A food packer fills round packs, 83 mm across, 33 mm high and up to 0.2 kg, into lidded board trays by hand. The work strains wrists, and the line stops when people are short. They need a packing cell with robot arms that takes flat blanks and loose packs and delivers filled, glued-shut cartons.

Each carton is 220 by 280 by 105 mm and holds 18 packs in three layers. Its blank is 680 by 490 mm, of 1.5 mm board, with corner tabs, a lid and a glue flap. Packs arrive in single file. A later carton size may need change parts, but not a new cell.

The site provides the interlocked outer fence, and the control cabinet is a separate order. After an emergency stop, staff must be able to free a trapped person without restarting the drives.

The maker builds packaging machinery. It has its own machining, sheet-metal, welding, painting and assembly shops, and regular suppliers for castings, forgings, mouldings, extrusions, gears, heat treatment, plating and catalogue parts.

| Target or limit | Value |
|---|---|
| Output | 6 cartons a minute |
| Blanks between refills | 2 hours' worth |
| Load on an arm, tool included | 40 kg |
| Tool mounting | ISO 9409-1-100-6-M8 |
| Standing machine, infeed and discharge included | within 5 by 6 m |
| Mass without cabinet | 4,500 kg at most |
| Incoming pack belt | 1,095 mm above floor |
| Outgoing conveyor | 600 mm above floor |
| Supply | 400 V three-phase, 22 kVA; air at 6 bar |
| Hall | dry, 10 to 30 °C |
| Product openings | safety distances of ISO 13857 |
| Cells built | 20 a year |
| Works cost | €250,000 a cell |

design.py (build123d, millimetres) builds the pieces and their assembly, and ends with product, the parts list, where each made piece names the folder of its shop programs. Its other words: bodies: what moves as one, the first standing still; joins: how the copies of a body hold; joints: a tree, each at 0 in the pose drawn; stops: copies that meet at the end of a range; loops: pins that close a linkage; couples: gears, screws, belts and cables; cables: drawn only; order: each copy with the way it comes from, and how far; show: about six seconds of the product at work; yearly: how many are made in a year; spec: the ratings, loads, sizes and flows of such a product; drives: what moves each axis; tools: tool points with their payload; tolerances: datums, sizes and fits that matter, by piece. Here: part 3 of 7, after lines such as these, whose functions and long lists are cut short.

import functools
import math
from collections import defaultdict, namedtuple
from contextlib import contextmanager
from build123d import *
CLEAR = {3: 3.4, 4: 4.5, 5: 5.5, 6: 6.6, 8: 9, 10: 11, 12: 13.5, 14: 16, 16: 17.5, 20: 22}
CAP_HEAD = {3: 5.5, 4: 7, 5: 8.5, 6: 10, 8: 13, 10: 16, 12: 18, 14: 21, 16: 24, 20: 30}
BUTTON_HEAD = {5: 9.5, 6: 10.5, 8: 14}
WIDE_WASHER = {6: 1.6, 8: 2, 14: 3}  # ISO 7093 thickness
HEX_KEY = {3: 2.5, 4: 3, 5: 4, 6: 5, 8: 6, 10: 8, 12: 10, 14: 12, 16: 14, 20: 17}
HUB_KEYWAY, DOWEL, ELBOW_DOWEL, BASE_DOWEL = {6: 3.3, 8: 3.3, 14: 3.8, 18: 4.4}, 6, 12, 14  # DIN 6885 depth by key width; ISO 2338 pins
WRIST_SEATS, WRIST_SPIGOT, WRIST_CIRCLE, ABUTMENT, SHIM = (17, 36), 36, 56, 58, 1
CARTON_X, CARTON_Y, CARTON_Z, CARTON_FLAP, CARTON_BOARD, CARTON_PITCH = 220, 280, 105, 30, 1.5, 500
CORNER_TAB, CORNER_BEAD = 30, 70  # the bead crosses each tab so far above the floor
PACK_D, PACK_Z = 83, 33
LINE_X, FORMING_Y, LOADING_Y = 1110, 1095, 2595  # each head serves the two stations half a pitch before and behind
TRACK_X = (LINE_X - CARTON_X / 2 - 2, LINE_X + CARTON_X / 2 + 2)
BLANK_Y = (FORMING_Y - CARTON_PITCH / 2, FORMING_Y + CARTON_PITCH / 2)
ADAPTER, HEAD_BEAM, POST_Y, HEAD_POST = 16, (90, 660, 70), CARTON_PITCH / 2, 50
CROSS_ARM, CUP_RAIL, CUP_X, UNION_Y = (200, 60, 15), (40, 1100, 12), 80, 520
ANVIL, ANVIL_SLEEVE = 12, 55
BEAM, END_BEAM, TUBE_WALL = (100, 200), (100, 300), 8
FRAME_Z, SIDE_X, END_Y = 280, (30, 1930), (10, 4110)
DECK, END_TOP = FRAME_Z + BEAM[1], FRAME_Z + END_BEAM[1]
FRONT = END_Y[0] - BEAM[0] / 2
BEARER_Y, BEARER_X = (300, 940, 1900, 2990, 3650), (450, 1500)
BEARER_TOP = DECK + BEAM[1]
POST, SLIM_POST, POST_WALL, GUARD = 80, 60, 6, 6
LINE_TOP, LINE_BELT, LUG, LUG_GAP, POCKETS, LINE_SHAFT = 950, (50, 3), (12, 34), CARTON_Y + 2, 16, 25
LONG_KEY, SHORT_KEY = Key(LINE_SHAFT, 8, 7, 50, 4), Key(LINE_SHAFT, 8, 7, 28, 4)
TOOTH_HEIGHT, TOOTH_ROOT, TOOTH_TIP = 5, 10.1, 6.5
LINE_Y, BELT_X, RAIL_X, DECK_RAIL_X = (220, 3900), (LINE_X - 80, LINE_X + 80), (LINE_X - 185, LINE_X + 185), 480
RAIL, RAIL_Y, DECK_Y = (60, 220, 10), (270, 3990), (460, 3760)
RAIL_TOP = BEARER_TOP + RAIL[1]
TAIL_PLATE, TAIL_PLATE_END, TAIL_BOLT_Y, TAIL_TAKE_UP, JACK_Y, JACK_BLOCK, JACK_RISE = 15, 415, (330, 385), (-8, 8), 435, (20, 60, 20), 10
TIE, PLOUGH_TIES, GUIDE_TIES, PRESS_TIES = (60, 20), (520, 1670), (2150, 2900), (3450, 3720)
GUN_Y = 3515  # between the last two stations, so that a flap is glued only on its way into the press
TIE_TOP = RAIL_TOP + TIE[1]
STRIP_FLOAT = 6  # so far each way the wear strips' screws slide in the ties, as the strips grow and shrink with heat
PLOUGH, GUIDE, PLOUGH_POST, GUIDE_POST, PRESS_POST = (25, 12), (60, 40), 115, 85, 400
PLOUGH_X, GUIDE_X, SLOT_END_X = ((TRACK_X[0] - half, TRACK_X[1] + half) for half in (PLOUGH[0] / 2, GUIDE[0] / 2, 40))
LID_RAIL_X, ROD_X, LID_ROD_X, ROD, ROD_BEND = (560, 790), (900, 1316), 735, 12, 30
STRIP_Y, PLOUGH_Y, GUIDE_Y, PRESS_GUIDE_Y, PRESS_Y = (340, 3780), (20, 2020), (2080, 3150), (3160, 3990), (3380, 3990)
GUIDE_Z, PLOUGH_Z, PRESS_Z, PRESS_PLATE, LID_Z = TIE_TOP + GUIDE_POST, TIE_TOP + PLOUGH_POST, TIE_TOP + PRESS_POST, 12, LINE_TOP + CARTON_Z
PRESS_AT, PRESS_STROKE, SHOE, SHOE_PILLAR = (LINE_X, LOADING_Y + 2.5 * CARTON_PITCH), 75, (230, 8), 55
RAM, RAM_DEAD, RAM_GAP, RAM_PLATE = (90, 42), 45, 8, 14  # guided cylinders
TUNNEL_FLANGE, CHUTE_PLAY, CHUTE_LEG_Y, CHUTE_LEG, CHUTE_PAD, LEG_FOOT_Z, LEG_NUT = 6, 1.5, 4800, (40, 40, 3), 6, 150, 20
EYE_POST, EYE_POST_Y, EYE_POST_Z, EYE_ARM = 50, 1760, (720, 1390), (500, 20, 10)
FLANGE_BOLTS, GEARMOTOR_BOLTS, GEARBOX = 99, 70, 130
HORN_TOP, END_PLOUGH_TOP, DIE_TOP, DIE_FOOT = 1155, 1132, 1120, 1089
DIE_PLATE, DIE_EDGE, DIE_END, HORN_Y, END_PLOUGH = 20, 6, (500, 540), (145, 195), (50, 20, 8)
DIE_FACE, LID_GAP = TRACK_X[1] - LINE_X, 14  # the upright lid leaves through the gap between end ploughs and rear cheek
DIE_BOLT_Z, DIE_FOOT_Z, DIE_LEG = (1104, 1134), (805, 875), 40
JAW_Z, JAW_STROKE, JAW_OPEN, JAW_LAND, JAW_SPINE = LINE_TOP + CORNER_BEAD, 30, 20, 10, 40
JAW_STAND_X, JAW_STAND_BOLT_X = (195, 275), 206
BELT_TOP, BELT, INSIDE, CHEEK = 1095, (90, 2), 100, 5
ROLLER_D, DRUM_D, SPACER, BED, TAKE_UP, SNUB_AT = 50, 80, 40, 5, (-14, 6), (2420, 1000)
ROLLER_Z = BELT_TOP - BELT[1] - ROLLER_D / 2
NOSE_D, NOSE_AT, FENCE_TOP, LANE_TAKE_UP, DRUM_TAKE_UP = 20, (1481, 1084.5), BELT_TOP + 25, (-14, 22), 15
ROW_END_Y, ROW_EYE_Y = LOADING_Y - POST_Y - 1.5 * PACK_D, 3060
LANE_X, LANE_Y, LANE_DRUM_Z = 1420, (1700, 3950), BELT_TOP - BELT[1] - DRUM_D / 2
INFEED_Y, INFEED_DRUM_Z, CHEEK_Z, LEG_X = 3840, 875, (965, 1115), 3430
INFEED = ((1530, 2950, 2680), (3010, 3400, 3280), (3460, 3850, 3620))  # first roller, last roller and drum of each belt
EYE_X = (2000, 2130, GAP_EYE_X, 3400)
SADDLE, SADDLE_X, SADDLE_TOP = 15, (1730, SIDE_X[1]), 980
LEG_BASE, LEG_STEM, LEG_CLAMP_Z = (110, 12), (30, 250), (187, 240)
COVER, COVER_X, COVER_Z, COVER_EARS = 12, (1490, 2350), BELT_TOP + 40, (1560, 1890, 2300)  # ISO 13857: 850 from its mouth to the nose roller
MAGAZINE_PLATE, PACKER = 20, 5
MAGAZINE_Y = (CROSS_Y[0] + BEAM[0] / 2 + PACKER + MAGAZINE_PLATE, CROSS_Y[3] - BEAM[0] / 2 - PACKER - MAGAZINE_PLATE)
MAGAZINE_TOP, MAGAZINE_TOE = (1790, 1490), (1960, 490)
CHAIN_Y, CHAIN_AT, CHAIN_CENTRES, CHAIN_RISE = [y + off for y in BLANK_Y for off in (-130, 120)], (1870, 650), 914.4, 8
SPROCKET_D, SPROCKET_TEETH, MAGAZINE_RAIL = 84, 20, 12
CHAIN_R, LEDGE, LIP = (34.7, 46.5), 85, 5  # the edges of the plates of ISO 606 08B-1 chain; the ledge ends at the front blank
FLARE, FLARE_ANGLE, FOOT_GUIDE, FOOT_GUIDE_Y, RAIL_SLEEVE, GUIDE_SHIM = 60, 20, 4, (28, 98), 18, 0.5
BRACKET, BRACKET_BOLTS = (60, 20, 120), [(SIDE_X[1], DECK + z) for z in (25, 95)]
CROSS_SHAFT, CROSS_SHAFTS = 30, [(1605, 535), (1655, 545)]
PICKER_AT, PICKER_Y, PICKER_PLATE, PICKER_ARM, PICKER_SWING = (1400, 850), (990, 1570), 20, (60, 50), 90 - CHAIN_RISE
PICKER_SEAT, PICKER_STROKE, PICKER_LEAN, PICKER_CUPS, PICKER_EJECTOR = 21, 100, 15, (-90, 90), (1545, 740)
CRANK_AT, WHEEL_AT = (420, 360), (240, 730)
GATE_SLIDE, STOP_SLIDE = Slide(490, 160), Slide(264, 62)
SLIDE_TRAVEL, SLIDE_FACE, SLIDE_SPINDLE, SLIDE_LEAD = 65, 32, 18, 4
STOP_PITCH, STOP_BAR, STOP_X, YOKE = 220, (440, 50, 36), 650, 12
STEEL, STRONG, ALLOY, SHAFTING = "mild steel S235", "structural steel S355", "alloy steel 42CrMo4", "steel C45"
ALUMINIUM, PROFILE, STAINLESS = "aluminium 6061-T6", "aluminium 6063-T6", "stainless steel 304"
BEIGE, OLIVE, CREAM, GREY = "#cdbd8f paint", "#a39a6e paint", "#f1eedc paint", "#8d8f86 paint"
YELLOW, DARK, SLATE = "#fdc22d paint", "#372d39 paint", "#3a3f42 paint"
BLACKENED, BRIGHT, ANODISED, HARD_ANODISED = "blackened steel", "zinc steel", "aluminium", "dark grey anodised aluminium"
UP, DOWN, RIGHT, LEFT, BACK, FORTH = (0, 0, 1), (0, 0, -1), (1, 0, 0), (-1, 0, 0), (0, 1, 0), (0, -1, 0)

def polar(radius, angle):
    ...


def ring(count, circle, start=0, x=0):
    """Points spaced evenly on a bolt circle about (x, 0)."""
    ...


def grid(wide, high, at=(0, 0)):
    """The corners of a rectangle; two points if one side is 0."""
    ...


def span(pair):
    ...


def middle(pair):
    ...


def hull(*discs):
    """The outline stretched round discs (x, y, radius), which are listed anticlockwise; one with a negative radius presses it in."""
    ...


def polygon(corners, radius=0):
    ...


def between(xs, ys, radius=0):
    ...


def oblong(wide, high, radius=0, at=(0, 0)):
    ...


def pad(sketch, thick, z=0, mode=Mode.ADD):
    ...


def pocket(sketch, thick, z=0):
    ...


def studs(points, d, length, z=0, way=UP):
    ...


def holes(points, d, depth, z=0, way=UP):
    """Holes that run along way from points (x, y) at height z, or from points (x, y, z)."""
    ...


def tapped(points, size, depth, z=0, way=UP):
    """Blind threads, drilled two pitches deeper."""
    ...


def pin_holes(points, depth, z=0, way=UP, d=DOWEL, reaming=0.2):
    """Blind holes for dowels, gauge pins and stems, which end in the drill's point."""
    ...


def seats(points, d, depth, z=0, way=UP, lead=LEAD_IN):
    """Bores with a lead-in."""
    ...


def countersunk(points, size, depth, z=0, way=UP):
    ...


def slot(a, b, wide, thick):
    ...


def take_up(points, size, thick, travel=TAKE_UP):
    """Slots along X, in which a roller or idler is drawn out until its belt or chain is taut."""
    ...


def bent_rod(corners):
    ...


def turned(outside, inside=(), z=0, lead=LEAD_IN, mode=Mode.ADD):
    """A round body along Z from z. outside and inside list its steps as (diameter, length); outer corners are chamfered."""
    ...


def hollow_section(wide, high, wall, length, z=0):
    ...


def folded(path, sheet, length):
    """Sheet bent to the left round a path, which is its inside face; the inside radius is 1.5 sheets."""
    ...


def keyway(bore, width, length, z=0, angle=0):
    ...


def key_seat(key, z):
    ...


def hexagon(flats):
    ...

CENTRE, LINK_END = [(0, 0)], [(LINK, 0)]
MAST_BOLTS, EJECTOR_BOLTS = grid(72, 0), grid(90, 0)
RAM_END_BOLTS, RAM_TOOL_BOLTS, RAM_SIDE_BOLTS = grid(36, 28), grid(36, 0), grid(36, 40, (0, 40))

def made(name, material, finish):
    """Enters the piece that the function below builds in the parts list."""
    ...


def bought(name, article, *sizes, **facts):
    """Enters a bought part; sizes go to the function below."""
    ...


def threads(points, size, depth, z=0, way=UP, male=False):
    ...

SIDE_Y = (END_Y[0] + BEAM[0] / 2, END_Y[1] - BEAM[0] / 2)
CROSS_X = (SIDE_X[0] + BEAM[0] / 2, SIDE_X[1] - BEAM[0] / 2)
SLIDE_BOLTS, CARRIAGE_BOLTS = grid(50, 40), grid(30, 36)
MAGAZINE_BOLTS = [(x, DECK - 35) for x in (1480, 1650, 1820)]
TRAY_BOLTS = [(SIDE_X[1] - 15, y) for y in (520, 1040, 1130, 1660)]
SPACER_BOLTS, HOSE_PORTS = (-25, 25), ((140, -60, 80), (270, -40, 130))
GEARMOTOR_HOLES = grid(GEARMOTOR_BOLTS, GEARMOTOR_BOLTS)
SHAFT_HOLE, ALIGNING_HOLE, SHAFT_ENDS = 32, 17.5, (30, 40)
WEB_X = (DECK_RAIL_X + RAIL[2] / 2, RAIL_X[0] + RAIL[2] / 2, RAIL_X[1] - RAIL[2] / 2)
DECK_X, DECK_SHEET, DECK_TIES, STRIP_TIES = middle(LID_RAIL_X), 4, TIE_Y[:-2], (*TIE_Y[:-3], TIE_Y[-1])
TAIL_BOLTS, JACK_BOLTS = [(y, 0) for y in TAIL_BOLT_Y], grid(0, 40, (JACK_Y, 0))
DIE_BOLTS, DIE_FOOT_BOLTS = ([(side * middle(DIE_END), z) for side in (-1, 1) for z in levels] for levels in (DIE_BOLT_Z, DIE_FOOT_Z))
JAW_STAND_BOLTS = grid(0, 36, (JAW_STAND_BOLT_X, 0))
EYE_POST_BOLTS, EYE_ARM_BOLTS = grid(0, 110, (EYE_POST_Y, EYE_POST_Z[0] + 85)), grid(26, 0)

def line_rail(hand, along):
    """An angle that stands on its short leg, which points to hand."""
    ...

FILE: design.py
@made("Take-up plate", STEEL, "#4b4d55 paint")
def make_take_up_plate():  # carries a tail bearing; it is jacked out until its belt has 500 N in each strand, and then clamped
    side = [(LINE_Y[0] - 35, 70), (LINE_Y[0] + 35, 70), (LINE_Y[0] + 75, 30), (TAIL_PLATE_END, 30)]
    with BuildPart() as plate:
        pad(polygon(side[::-1] + [(y, -z) for y, z in side], 8), TAIL_PLATE)
        holes([(LINE_Y[0], 0)], SHAFT_HOLE, TAIL_PLATE)
        holes(grid(0, FLANGE_BOLTS, (LINE_Y[0], 0)), 14, TAIL_PLATE)
        take_up(TAIL_BOLTS, 14, TAIL_PLATE, TAIL_TAKE_UP)
    return plate.part


@made("Jack block", STEEL, BLACKENED)
def make_jack_block():
    length, wide, high = JACK_BLOCK
    with BuildPart() as block:
        pad(oblong(length, wide, at=(JACK_Y, 0)), high)
        holes(JACK_BOLTS, 8, high)
        holes([(JACK_Y - length / 2, 0, JACK_RISE)], 10, length, way=RIGHT)
    return block.part


@made("Deck rail", PROFILE, "#4b4d55 paint")
def make_deck_rail():
    with BuildPart() as rail:
        line_rail(-1, DECK_Y)
    return rail.part


@made("Line tie", ALUMINIUM, ANODISED)
def make_line_tie():
    wide, thick = TIE
    with BuildPart() as tie:
        pad(between((DECK_RAIL_X - 8, ROD_X[1] + 14), (-wide / 2, wide / 2)), thick)
        holes([(x, 0) for x in WEB_X], CLEAR[6], thick)
        holes([(DECK_X, 0)], 6, thick)
        for x in BELT_X:
            slot((x, -STRIP_FLOAT), (x, STRIP_FLOAT), CLEAR[6], thick)
        holes([(x, 0) for x in LID_RAIL_X], CLEAR[8], thick)
        holes([(x, 0) for x in (LID_ROD_X, *ROD_X)], CLEAR[ROD], thick)
        holes([(LINE_X + side * x, y) for side in (-1, 1) for x, y in JAW_STAND_BOLTS], CLEAR[8], thick)
        for inner, outer in zip(PLOUGH_X, SLOT_END_X):  # the track is set to the carton's width
            slot((inner, 0), (outer, 0), CLEAR[8], thick)
    return tie.part


STRIP, STRIP_LIP, STRIP_RAMP = LINE_TOP - LINE_BELT[1] - TOOTH_HEIGHT - TIE_TOP, 6, 30


@made("Wear strip", "HDPE", "white plastic")
def make_wear_strip():  # the tips of the belt's teeth slide on its floor, and both ends are ramped
    half = LINE_BELT[0] / 2
    with BuildPart() as strip:
        pad(between((-half - 5, half + 5), (0, STRIP + STRIP_LIP)), span(STRIP_Y), STRIP_Y[0])
        pocket(between((-half - 0.2, half + 0.2), (STRIP, STRIP + STRIP_LIP)), span(STRIP_Y), STRIP_Y[0])
        for y, side in zip(STRIP_Y, (-1, 1)):
            split(bisect_by=Plane((0, 0, y), z_dir=(0, *polar(1, side * STRIP_RAMP))), keep=Keep.BOTTOM)
        countersunk([(0, STRIP, y) for y in STRIP_TIES], 6, STRIP, way=FORTH)
    return strip.part


@made("Deck plate", STEEL, "#2b2d30 paint")
def make_deck_plate():
    with BuildPart() as plate:
        pad(between((-95, 95), (DECK_TIES[0] - 30, DECK_TIES[-1] + 30), 5), DECK_SHEET)
        holes([(0, y) for y in DECK_TIES], 7, DECK_SHEET)
        holes([(LID_ROD_X - DECK_X, GUIDE_TIES[1])], CLEAR[ROD], DECK_SHEET)
    return plate.part


def round_edged_bar(along, ties):
    wide, high = PLOUGH
    extrude(Plane.XZ.offset(-along[1]) * oblong(wide, high, 3, (0, high / 2)), span(along), dir=FORTH)
    countersunk([(0, y) for y in ties], 8, high, high, DOWN)


@made("Flap plough", STAINLESS, "stainless steel")
def make_flap_plough():
    with BuildPart() as bar:
        round_edged_bar(PLOUGH_Y, PLOUGH_TIES)
    return bar.part


@made("Press guide", STAINLESS, "stainless steel")
def make_press_guide():
    with BuildPart() as bar:
        round_edged_bar(PRESS_GUIDE_Y, PRESS_TIES)
    return bar.part


@made("Lid guide", "HDPE", "#2a2428 plastic")
@made("Carton guide", "HDPE", "#c4343c plastic")
def make_carton_guide():
    (wide, high), (nose, tail) = GUIDE, GUIDE_Y
    side = [(wide / 2 - 12, nose), (wide / 2, nose + 60), (wide / 2, tail)]  # the taper leads the carton in
    with BuildPart() as guide:
        pad(polygon(side + [(-x, y) for x, y in side[::-1]]), high)
        countersunk([(0, y) for y in GUIDE_TIES], 8, high, high, DOWN)
    return guide.part


# The lugs drive each carton along three rods. The first lays its upright lid back and holds it down for loading; the second lays the glue flap in
# and holds it past the gun; the third lifts the lid and turns it over, clear of the gun, under the press
ROD_FOOT, ROD_THREAD, ROD_Z, FLAP_ROD_X, LID_OPEN_X = RAIL_TOP - 15, 55, LID_Z + 8, LINE_X + 87, 880
LID_ARCH = LID_Z + CARTON_X + 35
LID_ROD = [(ROD_X[0], PLOUGH_TIES[1], ROD_FOOT), (ROD_X[0], PLOUGH_TIES[1], LID_ARCH), (1030, 1800, LID_ARCH), (1030, 1900, 1215), (975, 2020, 1190),
           (905, 2130, 1140), (LID_OPEN_X, 2230, ROD_Z), (LID_OPEN_X, 2720, ROD_Z), (LID_ROD_X, 2740, ROD_Z), (LID_ROD_X, GUIDE_TIES[1], ROD_Z),
           (LID_ROD_X, GUIDE_TIES[1], ROD_FOOT)]
FLAP_ROD = [(ROD_X[1], GUIDE_TIES[1], ROD_FOOT), (ROD_X[1], GUIDE_TIES[1], ROD_Z), (TRACK_X[1] + 20, 3060, ROD_Z + 20), (FLAP_ROD_X, 3170, ROD_Z),
            (FLAP_ROD_X, GUN_Y + 35, ROD_Z), (ROD_X[1], 3640, ROD_Z + 12), (ROD_X[1], PRESS_TIES[1], ROD_Z + 12), (ROD_X[1], PRESS_TIES[1], ROD_FOOT)]
FOLDING_ROD = [(ROD_X[0], GUIDE_TIES[1], ROD_FOOT), (ROD_X[0], GUIDE_TIES[1], 1010), (ROD_X[0], 3000, 1020), (915, 3170, 1130), (1000, 3330, 1175),
               (1095, 3470, 1130), (1140, 3555, 1097), (1140, 3555, PRESS_Z + PRESS_PLATE + 15)]


@made("Lid rod", STAINLESS, "stainless steel")
def make_lid_rod():
    with BuildPart() as rod:
        bent_rod(LID_ROD)
    return rod.part


@made("Flap rod", STAINLESS, "stainless steel")
def make_flap_rod():
    with BuildPart() as rod:
        bent_rod(FLAP_ROD)
    return rod.part


@made("Folding rod", STAINLESS, "stainless steel")
def make_folding_rod():
    with BuildPart() as rod:
        bent_rod(FOLDING_ROD)
    return rod.part


PRESS_BOLTS = [(x, y) for x in SLOT_END_X for y in PRESS_TIES]
SHOE_Z = PRESS_Z - PRESS_STROKE - RAM_DEAD - RAM_GAP - RAM_PLATE - SHOE_PILLAR
SHOE_PATH = [(3570, SHOE_Z + 55), (PRESS_AT[1] - 145, SHOE_Z), (PRESS_AT[1] + 130, SHOE_Z)]


@made("Lid press plate", ALUMINIUM, "#35403c paint")
def make_lid_press_plate():
    with BuildPart() as plate:
        pad(between((SLOT_END_X[0] - 18, SLOT_END_X[1] + 18), PRESS_Y, 10), PRESS_PLATE)
        holes(PRESS_BOLTS, CLEAR[8], PRESS_PLATE)
        holes([(PRESS_AT[0] + v, PRESS_AT[1] + u) for u, v in RAM_END_BOLTS], CLEAR[6], PRESS_PLATE)
        holes([FOLDING_ROD[-1][:2]], CLEAR[ROD], PRESS_PLATE)
    return plate.part


@made("Press shoe", "aluminium 5052-H32", ANODISED)
def make_press_shoe():  # its ramp takes the lid from the folding rod, and leaves it ajar over the gun; it meets the closed lid after 60 of its stroke
    wide, sheet = SHOE
    with BuildPart() as shoe:
        folded(SHOE_PATH, sheet, wide)
        countersunk([(PRESS_AT[1] + u, SHOE_Z - sheet, wide / 2) for u, _ in RAM_TOOL_BOLTS], 8, sheet, way=BACK)
    return shoe.part


@made("Sensor post", ALUMINIUM, SLATE)
def make_sensor_post():
    with BuildPart() as post:
        pad(oblong(EYE_POST, EYE_POST, 3), span(EYE_POST_Z), EYE_POST_Z[0])
        holes([(EYE_POST / 2, 0, z) for _, z in EYE_POST_BOLTS], CLEAR[6], EYE_POST, way=LEFT)
        tapped(EYE_ARM_BOLTS, 6, 14, EYE_POST_Z[1], DOWN)
    return post.part


CARTON_EYE_X = LINE_X - RAIL_X[1] - EYE_POST / 2


@made("Sensor arm", ALUMINIUM, ANODISED)
def make_sensor_arm():
    length, wide, thick = EYE_ARM
    with BuildPart() as arm:
        pad(between((EYE_POST / 2 - length, EYE_POST / 2), (-wide / 2, wide / 2)), thick)
        holes(EYE_ARM_BOLTS, CLEAR[6], thick)
        holes([(CARTON_EYE_X, 0)], 5, thick)
    return arm.part


def keyed_shaft(length):
    """Ground bar, h9. Its DIN 6885 keyway runs from end to end, so that the keys slide in after the shaft has passed its bearings."""
    studs(CENTRE, LINE_SHAFT, length)
    pocket(between((LINE_SHAFT / 2 - LONG_KEY.sunk, LINE_SHAFT), (-LONG_KEY.width / 2, LONG_KEY.width / 2)), length)


@made("Tail shaft", SHAFTING, BRIGHT)
def make_tail_shaft():
    with BuildPart() as shaft:
        keyed_shaft(span(RAIL_X) + 2 * SHAFT_ENDS[0])
    return shaft.part


@made("Head shaft", SHAFTING, BRIGHT)
def make_head_shaft():
    with BuildPart() as shaft:
        keyed_shaft(span(RAIL_X) + SHAFT_ENDS[1] + GEARBOX + 20)
    return shaft.part


PULLEY_GUARD = (130, 3)
PULLEY_GUARD_PATH = [(LINE_Y[0] + 20, LINE_TOP + 45), (LINE_Y[0] - 80, LINE_TOP + 45),
                     (SIDE_Y[0] + PULLEY_GUARD[1], LINE_TOP - 30), (SIDE_Y[0] + PULLEY_GUARD[1], END_TOP - 60)]


@made("Pulley guard", STEEL, CREAM)
def make_pulley_guard():
    wide, sheet = PULLEY_GUARD
    with BuildPart() as cover:
        folded(PULLEY_GUARD_PATH, sheet, wide)
        holes([(SIDE_Y[0], END_TOP - 35, wide / 2 + u) for u in SPACER_BOLTS], 7, sheet, way=RIGHT)
    return cover.part


# ================================================================ Forming die
END_PLOUGH_AT = [(station * POST_Y + end * (LUG_GAP + END_PLOUGH[0]) / 2, END_PLOUGH_TOP - END_PLOUGH[1] / 2) for station in (-1, 1) for end in (-1, 1)]
END_PLOUGH_BOLTS, CORNER_GUN_BOLTS = grid(20, 0), grid(2 * POST_Y, 0)
CHEEK_PLOUGH_BOLTS = [(y + u, z) for y, z in END_PLOUGH_AT for u, _ in END_PLOUGH_BOLTS]
JAW_RAM_X = CARTON_X / 2 + JAW_OPEN + JAW_LAND + JAW_SPINE + JAW_STROKE + RAM_DEAD + RAM_GAP + RAM_PLATE


def die_cheek():
    """A bar with a horn beside each corner of the two cartons, and a lug at each end; the face toward the cartons is rounded off."""
    horns = sorted([side * y for side in (-1, 1) for y in DIE_END] + [station * POST_Y + end * y for station in (-1, 1) for end in (-1, 1) for y in HORN_Y])
    crest = [point for a, b in zip(horns[::2], horns[1::2]) for point in ((a, DIE_TOP), (a, HORN_TOP), (b, HORN_TOP), (b, DIE_TOP))]
    with BuildSketch(mode=Mode.PRIVATE) as outline:
        add(polygon([(-DIE_END[1], DIE_FOOT), (DIE_END[1], DIE_FOOT)] + crest[-2:0:-1]))
        feet, roots, tips = outline.vertices().group_by(Axis.Y)
        fillet(feet + tips, DIE_EDGE + 2)
        fillet([outline.vertices().sort_by_distance(root)[0] for root in roots], 4)
    bar = extrude(outline.sketch, DIE_PLATE, dir=UP)
    fillet(bar.edges().group_by(Axis.Z)[-1], DIE_EDGE)
    countersunk(DIE_BOLTS, 8, DIE_PLATE, DIE_PLATE, DOWN)


@made("Rear die cheek", ALUMINIUM, HARD_ANODISED)
def make_rear_die_cheek():
    with BuildPart() as cheek:
        die_cheek()
    return cheek.part


@made("Front die cheek", ALUMINIUM, HARD_ANODISED)
def make_front_die_cheek():
    with BuildPart() as cheek:
        die_cheek()
        countersunk(CHEEK_PLOUGH_BOLTS, 6, DIE_PLATE)
        tapped([(y, DIE_BOLT_Z[0]) for y, _ in CORNER_GUN_BOLTS], 6, 13)
    return cheek.part


@made("End plough", ALUMINIUM, HARD_ANODISED)
def make_end_plough():
    with BuildPart() as bar:
        pad(oblong(*END_PLOUGH), 2 * DIE_FACE - LID_GAP)
        tapped(END_PLOUGH_BOLTS, 6, 23)
    return bar.part


@made("Die upright", ALUMINIUM, SLATE)
def make_die_upright():  # its throat leaves the gate bar all its travel
    cheek, rail, throat, back = DIE_FACE + DIE_PLATE, span(RAIL_X) / 2, 212, 250
    foot, top = DIE_FOOT_Z[0] - 20, DIE_BOLT_Z[1] + 15
    with BuildPart() as upright:
        pad(polygon([(rail, foot), (rail + DIE_LEG, foot), (rail + DIE_LEG, RAIL_TOP), (back, LINE_TOP), (back, top - 25), (back - 25, top), (cheek, top),
                     (cheek, DIE_FOOT), (throat, DIE_FOOT), (throat, PLOUGH_Z), (rail, PLOUGH_Z - 40)], 4), DIE_PLATE)
        tapped([(cheek, z, DIE_PLATE / 2) for z in DIE_BOLT_Z], 8, 23, way=RIGHT)
        holes([(rail, z, DIE_PLATE / 2) for z in DIE_FOOT_Z], 7, DIE_LEG, way=RIGHT)
    return upright.part


@made("Corner jaw", ALUMINIUM, HARD_ANODISED)
def make_corner_jaw():  # at each corner a tapered tooth squares the end wall, and a land presses the long wall on its glued tab with 70 N
    half, back = CARTON_Y / 2, JAW_LAND + JAW_SPINE
    corner = [(JAW_LAND, half - CORNER_TAB - 10), (0, half - CORNER_TAB), (0, half + 0.5), (-15, half + 8), (-15, half + 25), (JAW_LAND, half + 25)]
    edge = [(x, station * POST_Y + end * y) for station in (-1, 1) for end in (-1, 1) for x, y in corner[::end]]
    with BuildPart() as jaw:
        pad(polygon([(back, edge[0][1]), (back, edge[-1][1])] + edge[-2:0:-1]), DIE_PLATE, -DIE_PLATE / 2)
        holes([(JAW_LAND, y, 0) for y, _ in RAM_TOOL_BOLTS], CLEAR[8], JAW_SPINE, way=RIGHT)
    return jaw.part


@made("Jaw stand", ALUMINIUM, ANODISED)
def make_jaw_stand():
    high = JAW_Z - RAM[1] / 2 - TIE_TOP
    with BuildPart() as stand:
        pad(between(JAW_STAND_X, (-TIE[0] / 2, TIE[0] / 2)), high)
        tapped(JAW_STAND_BOLTS, 8, 18)
        tapped([(JAW_RAM_X - x, y) for y, x in RAM_SIDE_BOLTS], 6, 16, high, DOWN)
    return stand.part


# ================================================================ Product lane and infeed
LANE_LEGS, FOOT_SPACER_Z = BEARER_Y[2:], BEARER_TOP + SPACER / 2
LANE_BED = (LANE_Y[0] + 45, LANE_Y[1] - 30)
INFEED_BEDS = [(first + 30, last - 30) for first, last, _ in INFEED]
INFEED_FEET, INFEED_KNEE = [(x, SADDLE_TOP + SPACER / 2) for x in SADDLE_X], (LEG_X, CHEEK_Z[0])
SADDLE_BOLTS, COVER_BOLTS = [(x, y) for x in SADDLE_X for y in SPACER_BOLTS], [(x, COVER_Z + COVER / 2) for x in COVER_EARS]
LENS_Z, LENS_DROP, LENS = BELT_TOP + PACK_Z / 2, 22, 16
EYE_Z = LENS_Z + LENS_DROP

def bed_stations(bed):
    """Where spacers carry a slider bed."""
    inset = 180 if bed is LANE_BED else 60
    return (bed[0] + inset, bed[1] - inset) if span(bed) < 1000 else (bed[0] + inset, middle(bed), bed[1] - inset)


def eye_tab(x):
    """A photocell's seat on a cheek, with a window at the height of the packs."""
    pad(between((x - 16, x + 16), (ROLLER_Z, EYE_Z + 10), 5), CHEEK)
    holes([(x, EYE_Z)], 5, CHEEK)
    holes([(x, LENS_Z)], LENS, CHEEK)


@made("Conveyor spacer", ALUMINIUM, ANODISED)
def make_conveyor_spacer():
    with BuildPart() as spacer:
        pad(oblong(SPACER, SPACER), INSIDE, -INSIDE / 2)
        for side in (-1, 1):
            tapped(CENTRE, 8, 14, side * INSIDE / 2, (0, 0, -side))
        holes([(0, SPACER / 2, z) for z in SPACER_BOLTS], CLEAR[8], SPACER, way=FORTH)
        tapped([(0, SPACER / 2, 0)], 5, 14, way=FORTH)
    return spacer.part


def slider_bed(bed):
    pad(between((0, span(bed)), (-INSIDE / 2 + 2, INSIDE / 2 - 2), 2), BED)
    countersunk([(x - bed[0], 0) for x in bed_stations(bed)], 5, BED, BED, DOWN)


@made("Lane bed", STAINLESS, "stainless steel")
def make_lane_bed():
    with BuildPart() as bed:
        slider_bed(LANE_BED)
    return bed.part


@made("Long infeed bed", STAINLESS, "stainless steel")
def make_long_infeed_bed():
    with BuildPart() as bed:
        slider_bed(INFEED_BEDS[0])
    return bed.part


@made("Short infeed bed", STAINLESS, "stainless steel")
def make_short_infeed_bed():
    with BuildPart() as bed:
        slider_bed(INFEED_BEDS[1])
    return bed.part


DRUM_KEY_Z, DRUM_HOLE = 150, 34


@made("Drive drum", SHAFTING, BLACKENED)
def make_drive_drum():
    face = BELT[0] + 2
    with BuildPart() as drum:
        turned([(DRUM_D, face), (LINE_SHAFT - 0.02, GEARBOX + 26)], z=-face / 2, lead=1)
        key_seat(LONG_KEY, DRUM_KEY_Z)
    return drum.part


LANE_SPACERS = [(y, ROLLER_Z) for y in bed_stations(LANE_BED)]
ROW_STOP = (ROW_END_Y - SPACER / 2, BELT_TOP + 4 + SPACER / 2)  # a spacer over the belt, against which the packs close up
LANE_BOLTS = [(y, FOOT_SPACER_Z) for y in LANE_LEGS] + LANE_SPACERS + [ROW_STOP, (LANE_Y[1], ROLLER_Z)]
CORNER_GUIDE, CORNER_GUIDE_Z = 20, BELT_TOP + 4
CORNER_BOLTS = [(INFEED_Y + y, CORNER_GUIDE_Z + CORNER_GUIDE / 2) for y in (25, 60)]


def lane_side():
    drum = (LANE_Y[0], LANE_DRUM_Z)
    pad(between((LANE_Y[0] - 65, LANE_Y[1] + 40), (LANE_DRUM_Z - 55, FENCE_TOP), 8), CHEEK)
    pad(oblong(SPACER, SPACER, 5, ROW_STOP), CHEEK)
    for y in LANE_LEGS:
        pad(between((y - 40, y + 40), (BEARER_TOP + 2, LANE_DRUM_Z), 5), CHEEK)
    take_up(LANE_BOLTS[-1:], 8, CHEEK, LANE_TAKE_UP)
    holes(LANE_BOLTS[:-1] + grid(GEARMOTOR_BOLTS, GEARMOTOR_BOLTS, drum), CLEAR[8], CHEEK)
    holes([drum], DRUM_HOLE, CHEEK)


@made("Lane fence", STEEL, "#565a50 paint")
def make_lane_fence():
    with BuildPart() as fence:
        lane_side()
        holes(CORNER_BOLTS, CLEAR[5], CHEEK)
    return fence.part


@made("Lane cheek", STEEL, "#565a50 paint")
def make_lane_cheek():
    with BuildPart() as cheek:
        lane_side()
        pocket(between((INFEED_Y - 65, INFEED_Y + 65), (NOSE_AT[1] - 24.5, FENCE_TOP + 20), 5), CHEEK)  # for the infeed's nose
        eye_tab(ROW_EYE_Y)
    return cheek.part


@made("Corner guide", ALUMINIUM, ANODISED)
def make_corner_guide():  # turns the packs from the infeed into the lane
    half, radius = INSIDE / 2, 93
    with BuildPart() as guide:
        pad(between((-half, half - 5), (half + 4 - radius, half + 22)), CORNER_GUIDE)
        holes([(4 + radius - half, half + 2 - radius)], 2 * radius, CORNER_GUIDE)
        tapped([(-half, y - INFEED_Y, CORNER_GUIDE / 2) for y, _ in CORNER_BOLTS], 5, 12, way=RIGHT)
    return guide.part


NIP_GUARD, NIP_GAP, NIP_START, NIP_BOLTS = (55, 20), 4, 41, [(62, 26), (84, 26)]


def nip_place(belt):
    """On a drum's axis, with X back along the belt that runs onto it, and Y toward that belt."""
    first, _, drum = belt
    x, z, radius = (*SNUB_AT, -ROLLER_D / 2 - BELT[1]) if first < SNUB_AT[0] else (first, ROLLER_Z, ROLLER_D / 2)
    run = Vector(x - drum, z - INFEED_DRUM_Z)
    return Pos(drum, INFEED_DRUM_Z) * Rot(0, 0, math.degrees(math.atan2(run.Y, run.X) - math.asin((DRUM_D / 2 - radius) / run.length)))


def snub_nip_place():
    """The same for the snub roller: under the belt that comes from the first roller."""
    run = Vector(INFEED[0][0], ROLLER_Z) - Vector(SNUB_AT)
    angle = math.degrees(math.atan2(run.Y, run.X) + math.asin((ROLLER_D + BELT[1]) / run.length))
    return Pos(*SNUB_AT) * Rot(0, 0, angle) * Pos(ROLLER_D / 2 + NIP_GAP - NIP_START, 2 * NIP_GAP + NIP_GUARD[1] - (DRUM_D + ROLLER_D) / 2)


def nip_bolts(place):
    return [tuple((place * Pos(*point)).position)[:2] for point in NIP_BOLTS]


@made("Nip guard", ALUMINIUM, ANODISED)
def make_nip_guard():  # fills the wedge where the belt runs onto its drum or snub roller, to 4 from each
    (length, thick), face = NIP_GUARD, DRUM_D / 2 - NIP_GAP
    with BuildPart() as block:
        pad(between((NIP_START, NIP_START + length), (face - thick, face)), INSIDE - 1)
        tapped(NIP_BOLTS, 5, 12)
    return block.part


INFEED_SPACERS = [(x, ROLLER_Z) for bed in INFEED_BEDS for x in bed_stations(bed)]
INFEED_BOLTS = INFEED_SPACERS + [(first, ROLLER_Z) for first, _, _ in INFEED] + [INFEED_KNEE, SNUB_AT]
INFEED_SLOTS = [(last, ROLLER_Z) for _, last, _ in INFEED]


@made("Infeed cheek", STEEL, BEIGE)
def make_infeed_cheek():
    with BuildPart() as cheek:
        pad(between((INFEED[0][0] - 40, INFEED[-1][1] + 40), CHEEK_Z, 8), CHEEK)
        pad(between((NOSE_AT[0] - 11, INFEED[0][0]), (NOSE_AT[1] - 18.5, CHEEK_Z[1]), 5), CHEEK)
        pad(oblong(70, SPACER - 4, 5, INFEED_KNEE), CHEEK)
        for x, z in COVER_BOLTS:
            pad(between((x - 12, x + 12), (ROLLER_Z, z + 10), 5), CHEEK)
        for x in EYE_X:
            eye_tab(x)
        for belt in INFEED:  # motor, drum and nip guard are drawn down in slots until the belt is taut
            drum = (belt[2], INFEED_DRUM_Z)
            pad(Pos(*drum) * polygon([(-68, -70), (68, -70), (68, 110), (-94, 110), (-94, 0), (-68, -25)], 10), CHEEK)
            for points, wide in (([drum], DRUM_HOLE), (grid(GEARMOTOR_BOLTS, GEARMOTOR_BOLTS, drum), CLEAR[8]), (nip_bolts(nip_place(belt)), CLEAR[5])):
                for point in points:
                    slot(*grid(0, 2 * DRUM_TAKE_UP, point), wide, CHEEK)
        holes(INFEED_BOLTS + INFEED_FEET, CLEAR[8], CHEEK)
        holes([NOSE_AT] + COVER_BOLTS + nip_bolts(snub_nip_place()), CLEAR[5], CHEEK)
        take_up(INFEED_SLOTS, 8, CHEEK)
    return cheek.part


@made("Infeed cover", "PC", "clear")
def make_infeed_cover():  # makes a tunnel of the infeed where it passes the guard
    with BuildPart() as cover:
        pad(between(COVER_X, (-INSIDE / 2, INSIDE / 2), 5), COVER)
        for side in (-1, 1):
            tapped([(x, side * INSIDE / 2, COVER / 2) for x in COVER_EARS], 5, 14, way=(0, -side, 0))
    return cover.part


@made("Infeed post", STEEL, BEIGE)
def make_infeed_post():
    with BuildPart() as post:
        hollow_section(POST, POST, POST_WALL, SADDLE_TOP - SADDLE - DECK, DECK)
    return post.part


@made("Infeed saddle", STEEL, BEIGE)
def make_infeed_saddle():  # lies between the cheeks, and holds them at two places against slewing
    with BuildPart() as saddle:
        pad(between((SADDLE_X[0] - 30, SADDLE_X[1] + 50), (3 - INSIDE / 2, INSIDE / 2 - 3), 5), SADDLE)
        holes(SADDLE_BOLTS, 8, SADDLE)
    return saddle.part


LEG_Z = (LEG_FOOT_Z, INFEED_KNEE[1] - SPACER / 2)


@made("Infeed leg", ALUMINIUM, BEIGE)
def make_infeed_leg():
    wide = 70
    with BuildPart() as leg:
        pad(oblong(SPACER, wide, 2), span(LEG_Z), LEG_Z[0])
        tapped([(0, y) for y in SPACER_BOLTS], 8, 18, LEG_Z[1], DOWN)
        pin_holes(CENTRE, 130, LEG_Z[0], d=LEG_STEM[0] + 0.5, reaming=0)
        holes([(0, -wide / 2, z) for z in LEG_CLAMP_Z], 10, wide / 2, way=BACK)
    return leg.part


@made("Leg base", STEEL, "#6d6f68 paint")
def make_leg_base():
    with BuildPart() as base:
        studs(CENTRE, *LEG_BASE)
        holes(ring(3, 74, 90), CLEAR[10], LEG_BASE[1])  # for the site's three M10 floor anchors
    return base.part


@made("Leg stem", STRONG, "#6d6f68 paint")
def make_leg_stem():
    with BuildPart() as stem:
        studs(CENTRE, *LEG_STEM)
    return stem.part


# ================================================================ Blank magazine
TOP_BEAM, EDGE_STRIP = 100, (56, 1000, 8)
GUIDE_BOLTS, RAIL_EYE, RAIL_KNOB = [(x, 0) for x in (130, 460, 790)], (CHAIN_CENTRES - 130, -75), (CHAIN_CENTRES - 20, -38)
TOP_BEAM_AT = (MAGAZINE_TOP[0] - TOP_BEAM / 2 - 5, MAGAZINE_TOP[1] - TOP_BEAM / 2 - 8)
RETAINER, RETAINER_BOLTS, RAIL_BUSH = (50, 1353, 3), grid(28, 0), 32
GUIDE_BAR, GUIDE_BAR_Y, GUIDE_BAR_Z, GUIDE_CLAMPS = 5, (400, 1800), (1378, 1442), (615, 1160, 1755)
GUIDE_SLOTS = ((430, 650), (760, 970), (1130, 1260), (1735, 1775))
LEDGE_BOLTS, PICK_EYE = grid(24, 0, (-72, 35)), (3 - LEDGE, -5)
RAIL_FACE = -8
BRACKET_OFFSET = MAGAZINE_RAIL - RAIL_FACE + BRACKET[1] / 2


@made("Magazine plate", STEEL, BEIGE)
def make_magazine_plate():
    (top_x, top_z), (toe_x, toe_z) = MAGAZINE_TOP, MAGAZINE_TOE
    heel, sole, throat, sill = 1430, DECK - 80, 1715, 740
    with BuildPart() as plate:
        pad(polygon([(heel, sole), (CROSS_X[1] - 14, sole), (CROSS_X[1] - 14, toe_z), (toe_x, toe_z), (top_x, top_z), (top_x - 110, top_z),
                     (top_x - 110, top_z - 120), (throat, top_z - 160), (throat, sill), (heel, sill)], 6), MAGAZINE_PLATE)
        holes([(1485, 590)], 70, MAGAZINE_PLATE)
        holes([(1610, 600)], 50, MAGAZINE_PLATE)
        holes(MAGAZINE_BOLTS, CLEAR[8], MAGAZINE_PLATE)
        holes(CROSS_SHAFTS, CLEAR[10], MAGAZINE_PLATE)
        holes([CHAIN_AT], SHAFT_HOLE, MAGAZINE_PLATE)
        holes(grid(GEARMOTOR_BOLTS, GEARMOTOR_BOLTS, CHAIN_AT), CLEAR[8], MAGAZINE_PLATE)
        holes(grid(0, FLANGE_BOLTS, CHAIN_AT), 14, MAGAZINE_PLATE)
    return plate.part


@made("Magazine packer", STEEL, BRIGHT)
def make_magazine_packer():  # hung on its slack screw; it is of the sheet, 2 to 8 thick, that fills the gap there between plate and beam
    with BuildPart() as packer:
        pad(between((-30, 30), (-25, DECK - MAGAZINE_BOLTS[0][1]), 4), PACKER)
        slot((0, 0), (0, -30), CLEAR[8], PACKER)
    return packer.part


@made("Magazine edge", STEEL, BEIGE)
def make_magazine_edge():
    with BuildPart() as strip:
        pad(oblong(*EDGE_STRIP[:2]), EDGE_STRIP[2])
    return strip.part


@made("Magazine top beam", STEEL, BEIGE)
def make_magazine_top_beam():
    with BuildPart() as beam:
        hollow_section(TOP_BEAM, TOP_BEAM, TUBE_WALL, span(MAGAZINE_Y), MAGAZINE_Y[0])
        holes([(0, -TOP_BEAM / 2, middle(MAGAZINE_Y))], 7, TUBE_WALL, way=BACK)  # vent for welding
        holes([(TOP_BEAM / 2, 0, y + u) for y in BLANK_Y for u, _ in RETAINER_BOLTS], 6, TUBE_WALL, way=LEFT)
        holes([(-TOP_BEAM / 2, middle(GUIDE_BAR_Z) - TOP_BEAM_AT[1], y) for y in GUIDE_CLAMPS], 8, TUBE_WALL, way=RIGHT)
    return beam.part


@made("Blank retainer", STAINLESS, "stainless steel")
def make_blank_retainer():  # set to lap the front blank's upper edge by 5, as the rails' lips do its foot; the cups bow one blank past them
    wide, tip, sheet = RETAINER
    with BuildPart() as tab:
        pad(between((-wide / 2, wide / 2), (tip - TOP_BEAM_AT[1], 25), 3), sheet)
        for point in RETAINER_BOLTS:
            slot(*grid(0, 24, point), CLEAR[6], sheet)
    return tab.part


@made("Side guide bar", STEEL, BEIGE)
def make_side_guide_bar():
    with BuildPart() as bar:
        pad(between(GUIDE_BAR_Y, GUIDE_BAR_Z, 6), GUIDE_BAR)
        for ends in GUIDE_SLOTS:
            slot(*[(y, middle(GUIDE_BAR_Z)) for y in ends], CLEAR[8], GUIDE_BAR)
    return bar.part


def flared(start, knee, sheet, side):
    """The path of a guide that stands to one side of Y = 0, and opens out from its knee."""
    reach, opening = polar(FLARE, FLARE_ANGLE)
    return [(start, side * sheet), (knee, side * sheet), (knee + reach, side * (sheet + opening))][::side]


SIDE_GUIDE_PATHS, FOOT_GUIDE_PATH = [flared(-100, 25, GUIDE_BAR, side) for side in (-1, 1)], flared(-LEDGE - 8, 40, FOOT_GUIDE, -1)
SIDE_GUIDE_DROP, SIDE_GUIDE_TAB = 80, 20


def stack_blade(path):
    folded(path, GUIDE_BAR, SIDE_GUIDE_DROP + SIDE_GUIDE_TAB)
    pocket(between((-TOP_BEAM - 10, 0), (-10, 10)), SIDE_GUIDE_TAB, SIDE_GUIDE_DROP)


@made("Side guide", STEEL, BEIGE)
def make_side_guide():  # its flare leads a stack in, and the edges of the lid panels run along it
    with BuildPart() as blade:
        stack_blade(SIDE_GUIDE_PATHS[0])
    return blade.part


@made("Far side guide", STEEL, BEIGE)
def make_far_side_guide():
    with BuildPart() as blade:
        stack_blade(SIDE_GUIDE_PATHS[1])
    return blade.part


@made("Foot guide", STAINLESS, "stainless steel")
def make_foot_guide():  # a pair centres a stack's foot within 0.5 at the pick face; it is turned over for the far side
    with BuildPart() as guide:
        folded(FOOT_GUIDE_PATH, FOOT_GUIDE, span(FOOT_GUIDE_Y))
        holes([(x, 0, abs(y - edge)) for x, y in LEDGE_BOLTS for edge in FOOT_GUIDE_Y], CLEAR[5], FOOT_GUIDE, way=FORTH)
    return guide.part


@made("Rail bracket", STEEL, BEIGE)
def make_rail_bracket():
    wide, thick, high = BRACKET
    with BuildPart() as bracket:
        pad(oblong(wide, thick), high)
        holes([(0, -thick / 2, z - DECK) for _, z in BRACKET_BOLTS], 12, thick, way=BACK)
    return bracket.part


@made("Blank finger", STEEL, BEIGE)
def make_blank_finger():
    with BuildPart() as finger:
        pad(oblong(30, 20), 190)
    return finger.part


@made("Cross shaft", SHAFTING, "chrome")
def make_cross_shaft():
    with BuildPart() as shaft:
        studs(CENTRE, CROSS_SHAFT, span(MAGAZINE_Y), MAGAZINE_Y[0])
        tapped(CENTRE, 10, 24, MAGAZINE_Y[0])
        tapped(CENTRE, 10, 24, MAGAZINE_Y[1], DOWN)
    return shaft.part


@made("Magazine shaft", SHAFTING, "steel")
def make_magazine_shaft():
    with BuildPart() as shaft:
        keyed_shaft(span(MAGAZINE_Y) + MAGAZINE_PLATE + 35)
    return shaft.part


@made("Magazine rail", STEEL, GREY)
def make_magazine_rail():
    half, ledge = -RAIL_KNOB[1], CHAIN_R[1] - 0.5
    upright = Rot(0, 0, -CHAIN_RISE) * Pos(-CHAIN_AT[0], -CHAIN_AT[1])
    with BuildPart() as rail:
        pad(hull((0, 0, half), (CHAIN_CENTRES, 0, half)), MAGAZINE_RAIL)
        pad(polygon([(100, half), (40, ledge), (-LEDGE, ledge), (-LEDGE, ledge + LIP), (-LEDGE - 8, ledge + LIP), (-LEDGE - 8, 25), (0, 0)]), MAGAZINE_RAIL)
        pad(upright * between((SIDE_X[1] - BRACKET[0] / 2, SIDE_X[1] + BRACKET[0] / 2), (DECK + 6, CHAIN_AT[1]), 6), MAGAZINE_RAIL)
        pad(oblong(30, 80, 6, (RAIL_EYE[0], RAIL_EYE[1] + 25)), MAGAZINE_RAIL)
        pad(between((-LEDGE - 8, PICK_EYE[0] + 15), (PICK_EYE[1] - 15, half), 6), MAGAZINE_RAIL)
        holes(CENTRE, RAIL_BUSH, MAGAZINE_RAIL)
        holes([tuple((upright * Pos(*point)).position) for point in BRACKET_BOLTS], CLEAR[12], MAGAZINE_RAIL)
        take_up([(CHAIN_CENTRES, 0)], 12, MAGAZINE_RAIL)
        holes(GUIDE_BOLTS, 6, MAGAZINE_RAIL)
        holes([RAIL_EYE, PICK_EYE] + LEDGE_BOLTS, 5, MAGAZINE_RAIL)
        tapped([(*RAIL_KNOB, MAGAZINE_RAIL / 2)], 6, 14, way=BACK)
    return rail.part


@made("Chain guide", "acetal (POM)", "#8d8f86 plastic")
def make_chain_guide():
    with BuildPart() as guide:
        pad(between((36, CHAIN_CENTRES - 50), (0.2 - CHAIN_R[0], CHAIN_R[0] - 0.2)), 15)
        holes([(0, 0), (CHAIN_CENTRES + TAKE_UP[0], 0)], SPROCKET_D + 8, 15)
        holes(GUIDE_BOLTS, CLEAR[6], 15)
    return guide.part


def tray(along, stand, bolts):
    pad(between((1540, SIDE_X[1] + 5), along, 8), 3)
    pocket(between((PICKER_AT[0], PICKER_AT[0] + 195), (stand - PICKER_PLATE - 12, stand + 12), 8), 3)
    for y in CHAIN_Y:
        pocket(oblong(BRACKET[0] + 24, BRACKET[1] + 24, 8, (SIDE_X[1], y + BRACKET_OFFSET)), 3)
    holes(bolts, 7, 3)


@made("Drip tray", STEEL, "#c8b49c paint")
def make_drip_tray():
    with BuildPart() as sheet:
        tray((480, 1070), PICKER_Y[0], TRAY_BOLTS[:2])
        holes([(1640, 1000), (1840, 1020)], 60, 3)
    return sheet.part


@made("Far drip tray", STEEL, "#9a98a8 paint")
def make_far_drip_tray():
    with BuildPart() as sheet:
        tray((1090, 1720), PICKER_Y[1], TRAY_BOLTS[2:])
        holes([(1610, 1135)], 60, 3)
    return sheet.part


# ================================================================ Blank picker: draws the front blanks straight out, then swings them flat for the near arm
@made("Picker stand", STEEL, "#6f6c5e paint")
def make_picker_stand():
    (x, z), half = PICKER_AT, 70
    with BuildPart() as stand:
        pad(polygon([(x + 110, DECK), (x + 180, DECK), (x + 180, z - 50), (x + half, z + half), (x - half, z + half), (x - half, z - half), (x + 110, BEARER_TOP + 20)]), PICKER_PLATE)
        holes([PICKER_AT], SHAFT_HOLE, PICKER_PLATE)
        holes([tuple(Vector(PICKER_AT) + Vector(point).rotate(Axis.Z, PICKER_LEAN)) for point in GEARMOTOR_HOLES], CLEAR[8], PICKER_PLATE)
        holes(grid(0, FLANGE_BOLTS, PICKER_AT), 14, PICKER_PLATE)
        holes([(PICKER_EJECTOR[0], PICKER_EJECTOR[1] + u) for u, _ in EJECTOR_BOLTS], 6, PICKER_PLATE)
    return stand.part


@made("Picker shaft", SHAFTING, BLACKENED)
def make_picker_shaft():
    with BuildPart() as shaft:
        keyed_shaft(span(PICKER_Y) + 180)
    return shaft.part


@made("Picker arm", STEEL, GREY)
def make_picker_arm():
    length, side = PICKER_ARM
    with BuildPart() as arm:
        pad(between((-length / 2, length / 2), (PICKER_SEAT - side, PICKER_SEAT)), side, -side / 2)
        seats(CENTRE, LINE_SHAFT, side, side / 2, DOWN)
        keyway(LINE_SHAFT, LONG_KEY.width, side, -side / 2)
        holes([(-length / 2, 0, 0)], 8, length, way=RIGHT)
        tapped([(v - 40, PICKER_SEAT, u) for u, v in RAM_SIDE_BOLTS], 6, 10, way=FORTH)
    return arm.part


@made("Picker bar", ALUMINIUM, "#77797f paint")
def make_picker_bar():
    wide, _, thick = CUP_RAIL
    with BuildPart() as bar:
        pad(oblong(wide, span(PICKER_CUPS) + wide), thick)
        holes([(0, u) for u, _ in RAM_TOOL_BOLTS], CLEAR[8], thick)
        holes([(0, y) for y in PICKER_CUPS], 16, thick)
    return bar.part


# ================================================================ Size adjusters
GATE, GATE_TOP, GATE_BAR, GATE_BAR_Y, GATE_BAR_Z = (60, 20), 1070, 30, 1500, LID_Z + CARTON_FLAP / 2
GATE_X, GATE_Y = CROSS_X[1] - GATE_SLIDE.carriage, CRANK_AT[0] + SLIDE_FACE
GATE_BAR_AT, GATE_BOLTS = (TRACK_X[1] + GATE_BAR / 2, GATE_BAR_Z), grid(36, 0, (GATE_X, GATE_BAR_Z))


@made("Blank gate", STEEL, "#7c7462 paint")
def make_blank_gate():
    wide, thick = GATE
    with BuildPart() as gate:
        pad(between((-40, GATE_TOP), (-wide / 2, wide / 2)), thick)
        holes(CARRIAGE_BOLTS, CLEAR[8], thick)
        holes([(z - CRANK_AT[1], x - GATE_X) for x, z in GATE_BOLTS], 8, thick)
    return gate.part


@made("Gate arm", STEEL, "#7c7462 paint")
def make_gate_arm():
    wide, thick = GATE
    with BuildPart() as arm:
        pad(between((GATE_BAR_AT[0] - GATE_BAR / 2, GATE_X + wide / 2), (GATE_BAR_Z - GATE_BAR / 2, GATE_BAR_Z + GATE_BAR / 2)), thick)
        holes(GATE_BOLTS, CLEAR[8], thick)
        holes([GATE_BAR_AT], CLEAR[12], thick)
    return arm.part


@made("Gate bar", ALUMINIUM, ANODISED)
def make_gate_bar():  # the crank sets it to the carton's width, and it keeps the glue flap upright under the die
    start = GATE_Y + 2 * GATE[1]
    with BuildPart() as bar:
        studs(CENTRE, GATE_BAR, GATE_BAR_Y - start, start)
        tapped(CENTRE, 12, 28, start)
    return bar.part


STOP_AT = grid(0, STOP_PITCH, (STOP_X - WHEEL_AT[0], 0))
STOP_BOLTS = grid(320, 0)
FINGER_AT, STOP_TOP = (610, STOP_PITCH / 2 + 45), WHEEL_AT[1] + SLIDE_FACE
FINGER_Y = BLANK_Y[0] - LUG_GAP / 2 - ROD / 2 - FRONT - STOP_SLIDE.carriage
STOP_FINGER = [(*FINGER_AT, -15), (*FINGER_AT, LINE_TOP + 40 - STOP_TOP), (FINGER_AT[0], FINGER_Y, LINE_TOP + 40 - STOP_TOP),
               (FINGER_AT[0], FINGER_Y, HORN_TOP + 5 - STOP_TOP), (FINGER_AT[0], FINGER_Y - 20, HORN_TOP + 45 - STOP_TOP)]


@made("Stop finger", STAINLESS, "stainless steel")
def make_stop_finger():  # the handwheel sets it to the carton's length; it leads the edge of the blank's lid panel down, square over the lugs
    with BuildPart() as finger:
        bent_rod(STOP_FINGER)
    return finger.part


@made("Stop yoke", ALUMINIUM, SLATE)
def make_stop_yoke():
    root = STOP_AT[0][0] - STOP_BAR[0] / 2
    with BuildPart() as yoke:
        pad(between((-35, root), (-32, 32), 5), YOKE)
        pad(between((root - 20, root + 30), (-STOP_PITCH / 2 - 20, STOP_PITCH / 2 + 20), 5), YOKE)
        for x, y in STOP_AT:
            pad(oblong(STOP_BAR[0], 40, 5, (x, y)), YOKE)
            holes([(x + u, y) for u, _ in STOP_BOLTS], 6, YOKE)
        pad(oblong(36, 60, 5, (FINGER_AT[0], FINGER_AT[1] - 12)), YOKE)
        holes([FINGER_AT], CLEAR[ROD], YOKE)
        holes(CARRIAGE_BOLTS, CLEAR[8], YOKE)
    return yoke.part


@made("Stop bar", "HDPE", "#ee4a50 plastic")
def make_stop_bar():
    length, wide, high = STOP_BAR
    with BuildPart() as bar:
        pad(oblong(length, wide), high)
        fillet(bar.edges().filter_by(Axis.X), 6)
        holes(STOP_BOLTS, CLEAR[6], high)
    return bar.part


# ================================================================ Bought: fasteners
def make_cap_screw(size, length):
    with BuildPart() as screw:
        turned([(size, length), (CAP_HEAD[size], size)], z=-length, lead=min(0.6, size / 10))
        pocket(hexagon(HEX_KEY[size]), size, size / 2)
    return screw.part


def make_button_screw(size, length):
    rim, high = BUTTON_HEAD[size] / 2, 0.55 * size
    with BuildPart() as screw:
        revolve(Plane.XZ * polygon([(0, -length), (size / 2, -length), (size / 2, 0), (rim, 0), (rim, high / 4), (0.55 * rim, high), (0, high)]), Axis.Z)
        pocket(hexagon(HEX_KEY[size] - 1), high, high / 3)
    return screw.part


def make_countersunk_screw(size, length):
    with BuildPart() as screw:
        revolve(Plane.XZ * polygon([(0, -length), (size / 2, -length), (size / 2, -0.62 * size), (1.12 * size, 0), (0, 0)]), Axis.Z)
        pocket(hexagon(0.6 * size), size, -0.4 * size)
    return screw.part


def make_set_screw(size, length):
    with BuildPart() as screw:
        turned([(size, length)], z=-length)
        pocket(hexagon(size / 2), size, -size / 2)
    return screw.part


SCREW_KINDS = {"Screw": ("ISO4762", make_cap_screw), "Button screw": ("ISO7380", make_button_screw),
               "Countersunk screw": ("ISO10642", make_countersunk_screw), "Set screw": ("ISO4026", make_set_screw)}


@bought("Base dowel", "ISO2338 14x40", BASE_DOWEL, 40)
@bought("Elbow dowel", "ISO2338 12x28", ELBOW_DOWEL, 28)
@bought("Tool dowel", "ISO2338 8x24", 8, 24)
@bought("Dowel", "ISO2338 6x24", 6, 24)
def make_dowel(d, length):  # m6, driven into a reamed hole, but drawn at its nominal size
    with BuildPart() as dowel:
        turned([(d, length)], lead=d / 10)
    return dowel.part


@bought("Wide washer M14", "wide washer ISO 7093, 15 x 44 x 3", 14, material="steel", finish=BRIGHT, grams=30)
@bought("Wide washer M8", "wide washer ISO 7093, 8.4 x 24 x 2", 8, material="steel", finish=BRIGHT, grams=6.3)
@bought("Wide washer M6", "wide washer ISO 7093, 6.4 x 18 x 1.6", 6, material="steel", finish=BRIGHT, grams=2.8)
def make_wide_washer(size):
    with BuildPart() as washer:
        studs(CENTRE, 3 * size, WIDE_WASHER[size])
        holes(CENTRE, size + 0.4, WIDE_WASHER[size])
    return washer.part


@bought("Anvil sleeve", f"spacer sleeve 8.4 x 18 x {ANVIL_SLEEVE}", 8.4, 18, ANVIL_SLEEVE, material="aluminium", finish=ANODISED, grams=30)
@bought("Rail sleeve", f"spacer sleeve 5.3 x 15 x {RAIL_SLEEVE}", 5.3, 15, RAIL_SLEEVE, material="steel", finish=BRIGHT, grams=22)
@bought("Guide shim", f"shim ring DIN 988 6 x 12 x {GUIDE_SHIM}", 6, 12, GUIDE_SHIM, material="steel", grams=0.3)
def make_spacer_sleeve(bore, outside, length):
    with BuildPart() as sleeve:
        studs(CENTRE, outside, length)
        holes(CENTRE, bore, length)
    return sleeve.part


@bought("Shim pack", "shim rings DIN 988 30 x 42, 1 mm in all", material="steel", grams=5)
def make_shim_pack():  # chosen at fitting, for the preload of the tapered bearings
    with BuildPart() as shims:
        studs(CENTRE, 42, SHIM)
        holes(CENTRE, 30, SHIM)
    return shims.part


@bought("Lock nut M6", "lock nut DIN 985 M6", 6, 10, 6, material="steel", finish=BRIGHT, grams=2.4, threads=threads(CENTRE, 6, 6))
@bought("Earth nut", "ISO4032 M6", 6, 10, 5.2)
@bought("Nut M14", "ISO4032 M14", 14, 21, 12.8)
@bought("Nut M12", "ISO4032 M12", 12, 18, 10.8)
@bought("Holder nut", "ISO4035 M16", 16, 24, 8)
@bought("Foot nut", "ISO4032 M24", 24, 36, 21.5)
@bought("Lock nut", "ISO4032 M16", 16, 24, 14.8)
def make_nut(size, flats, high):
    with BuildPart() as nut:
        pad(hexagon(flats), high)
        holes(CENTRE, size, high)
    return nut.part
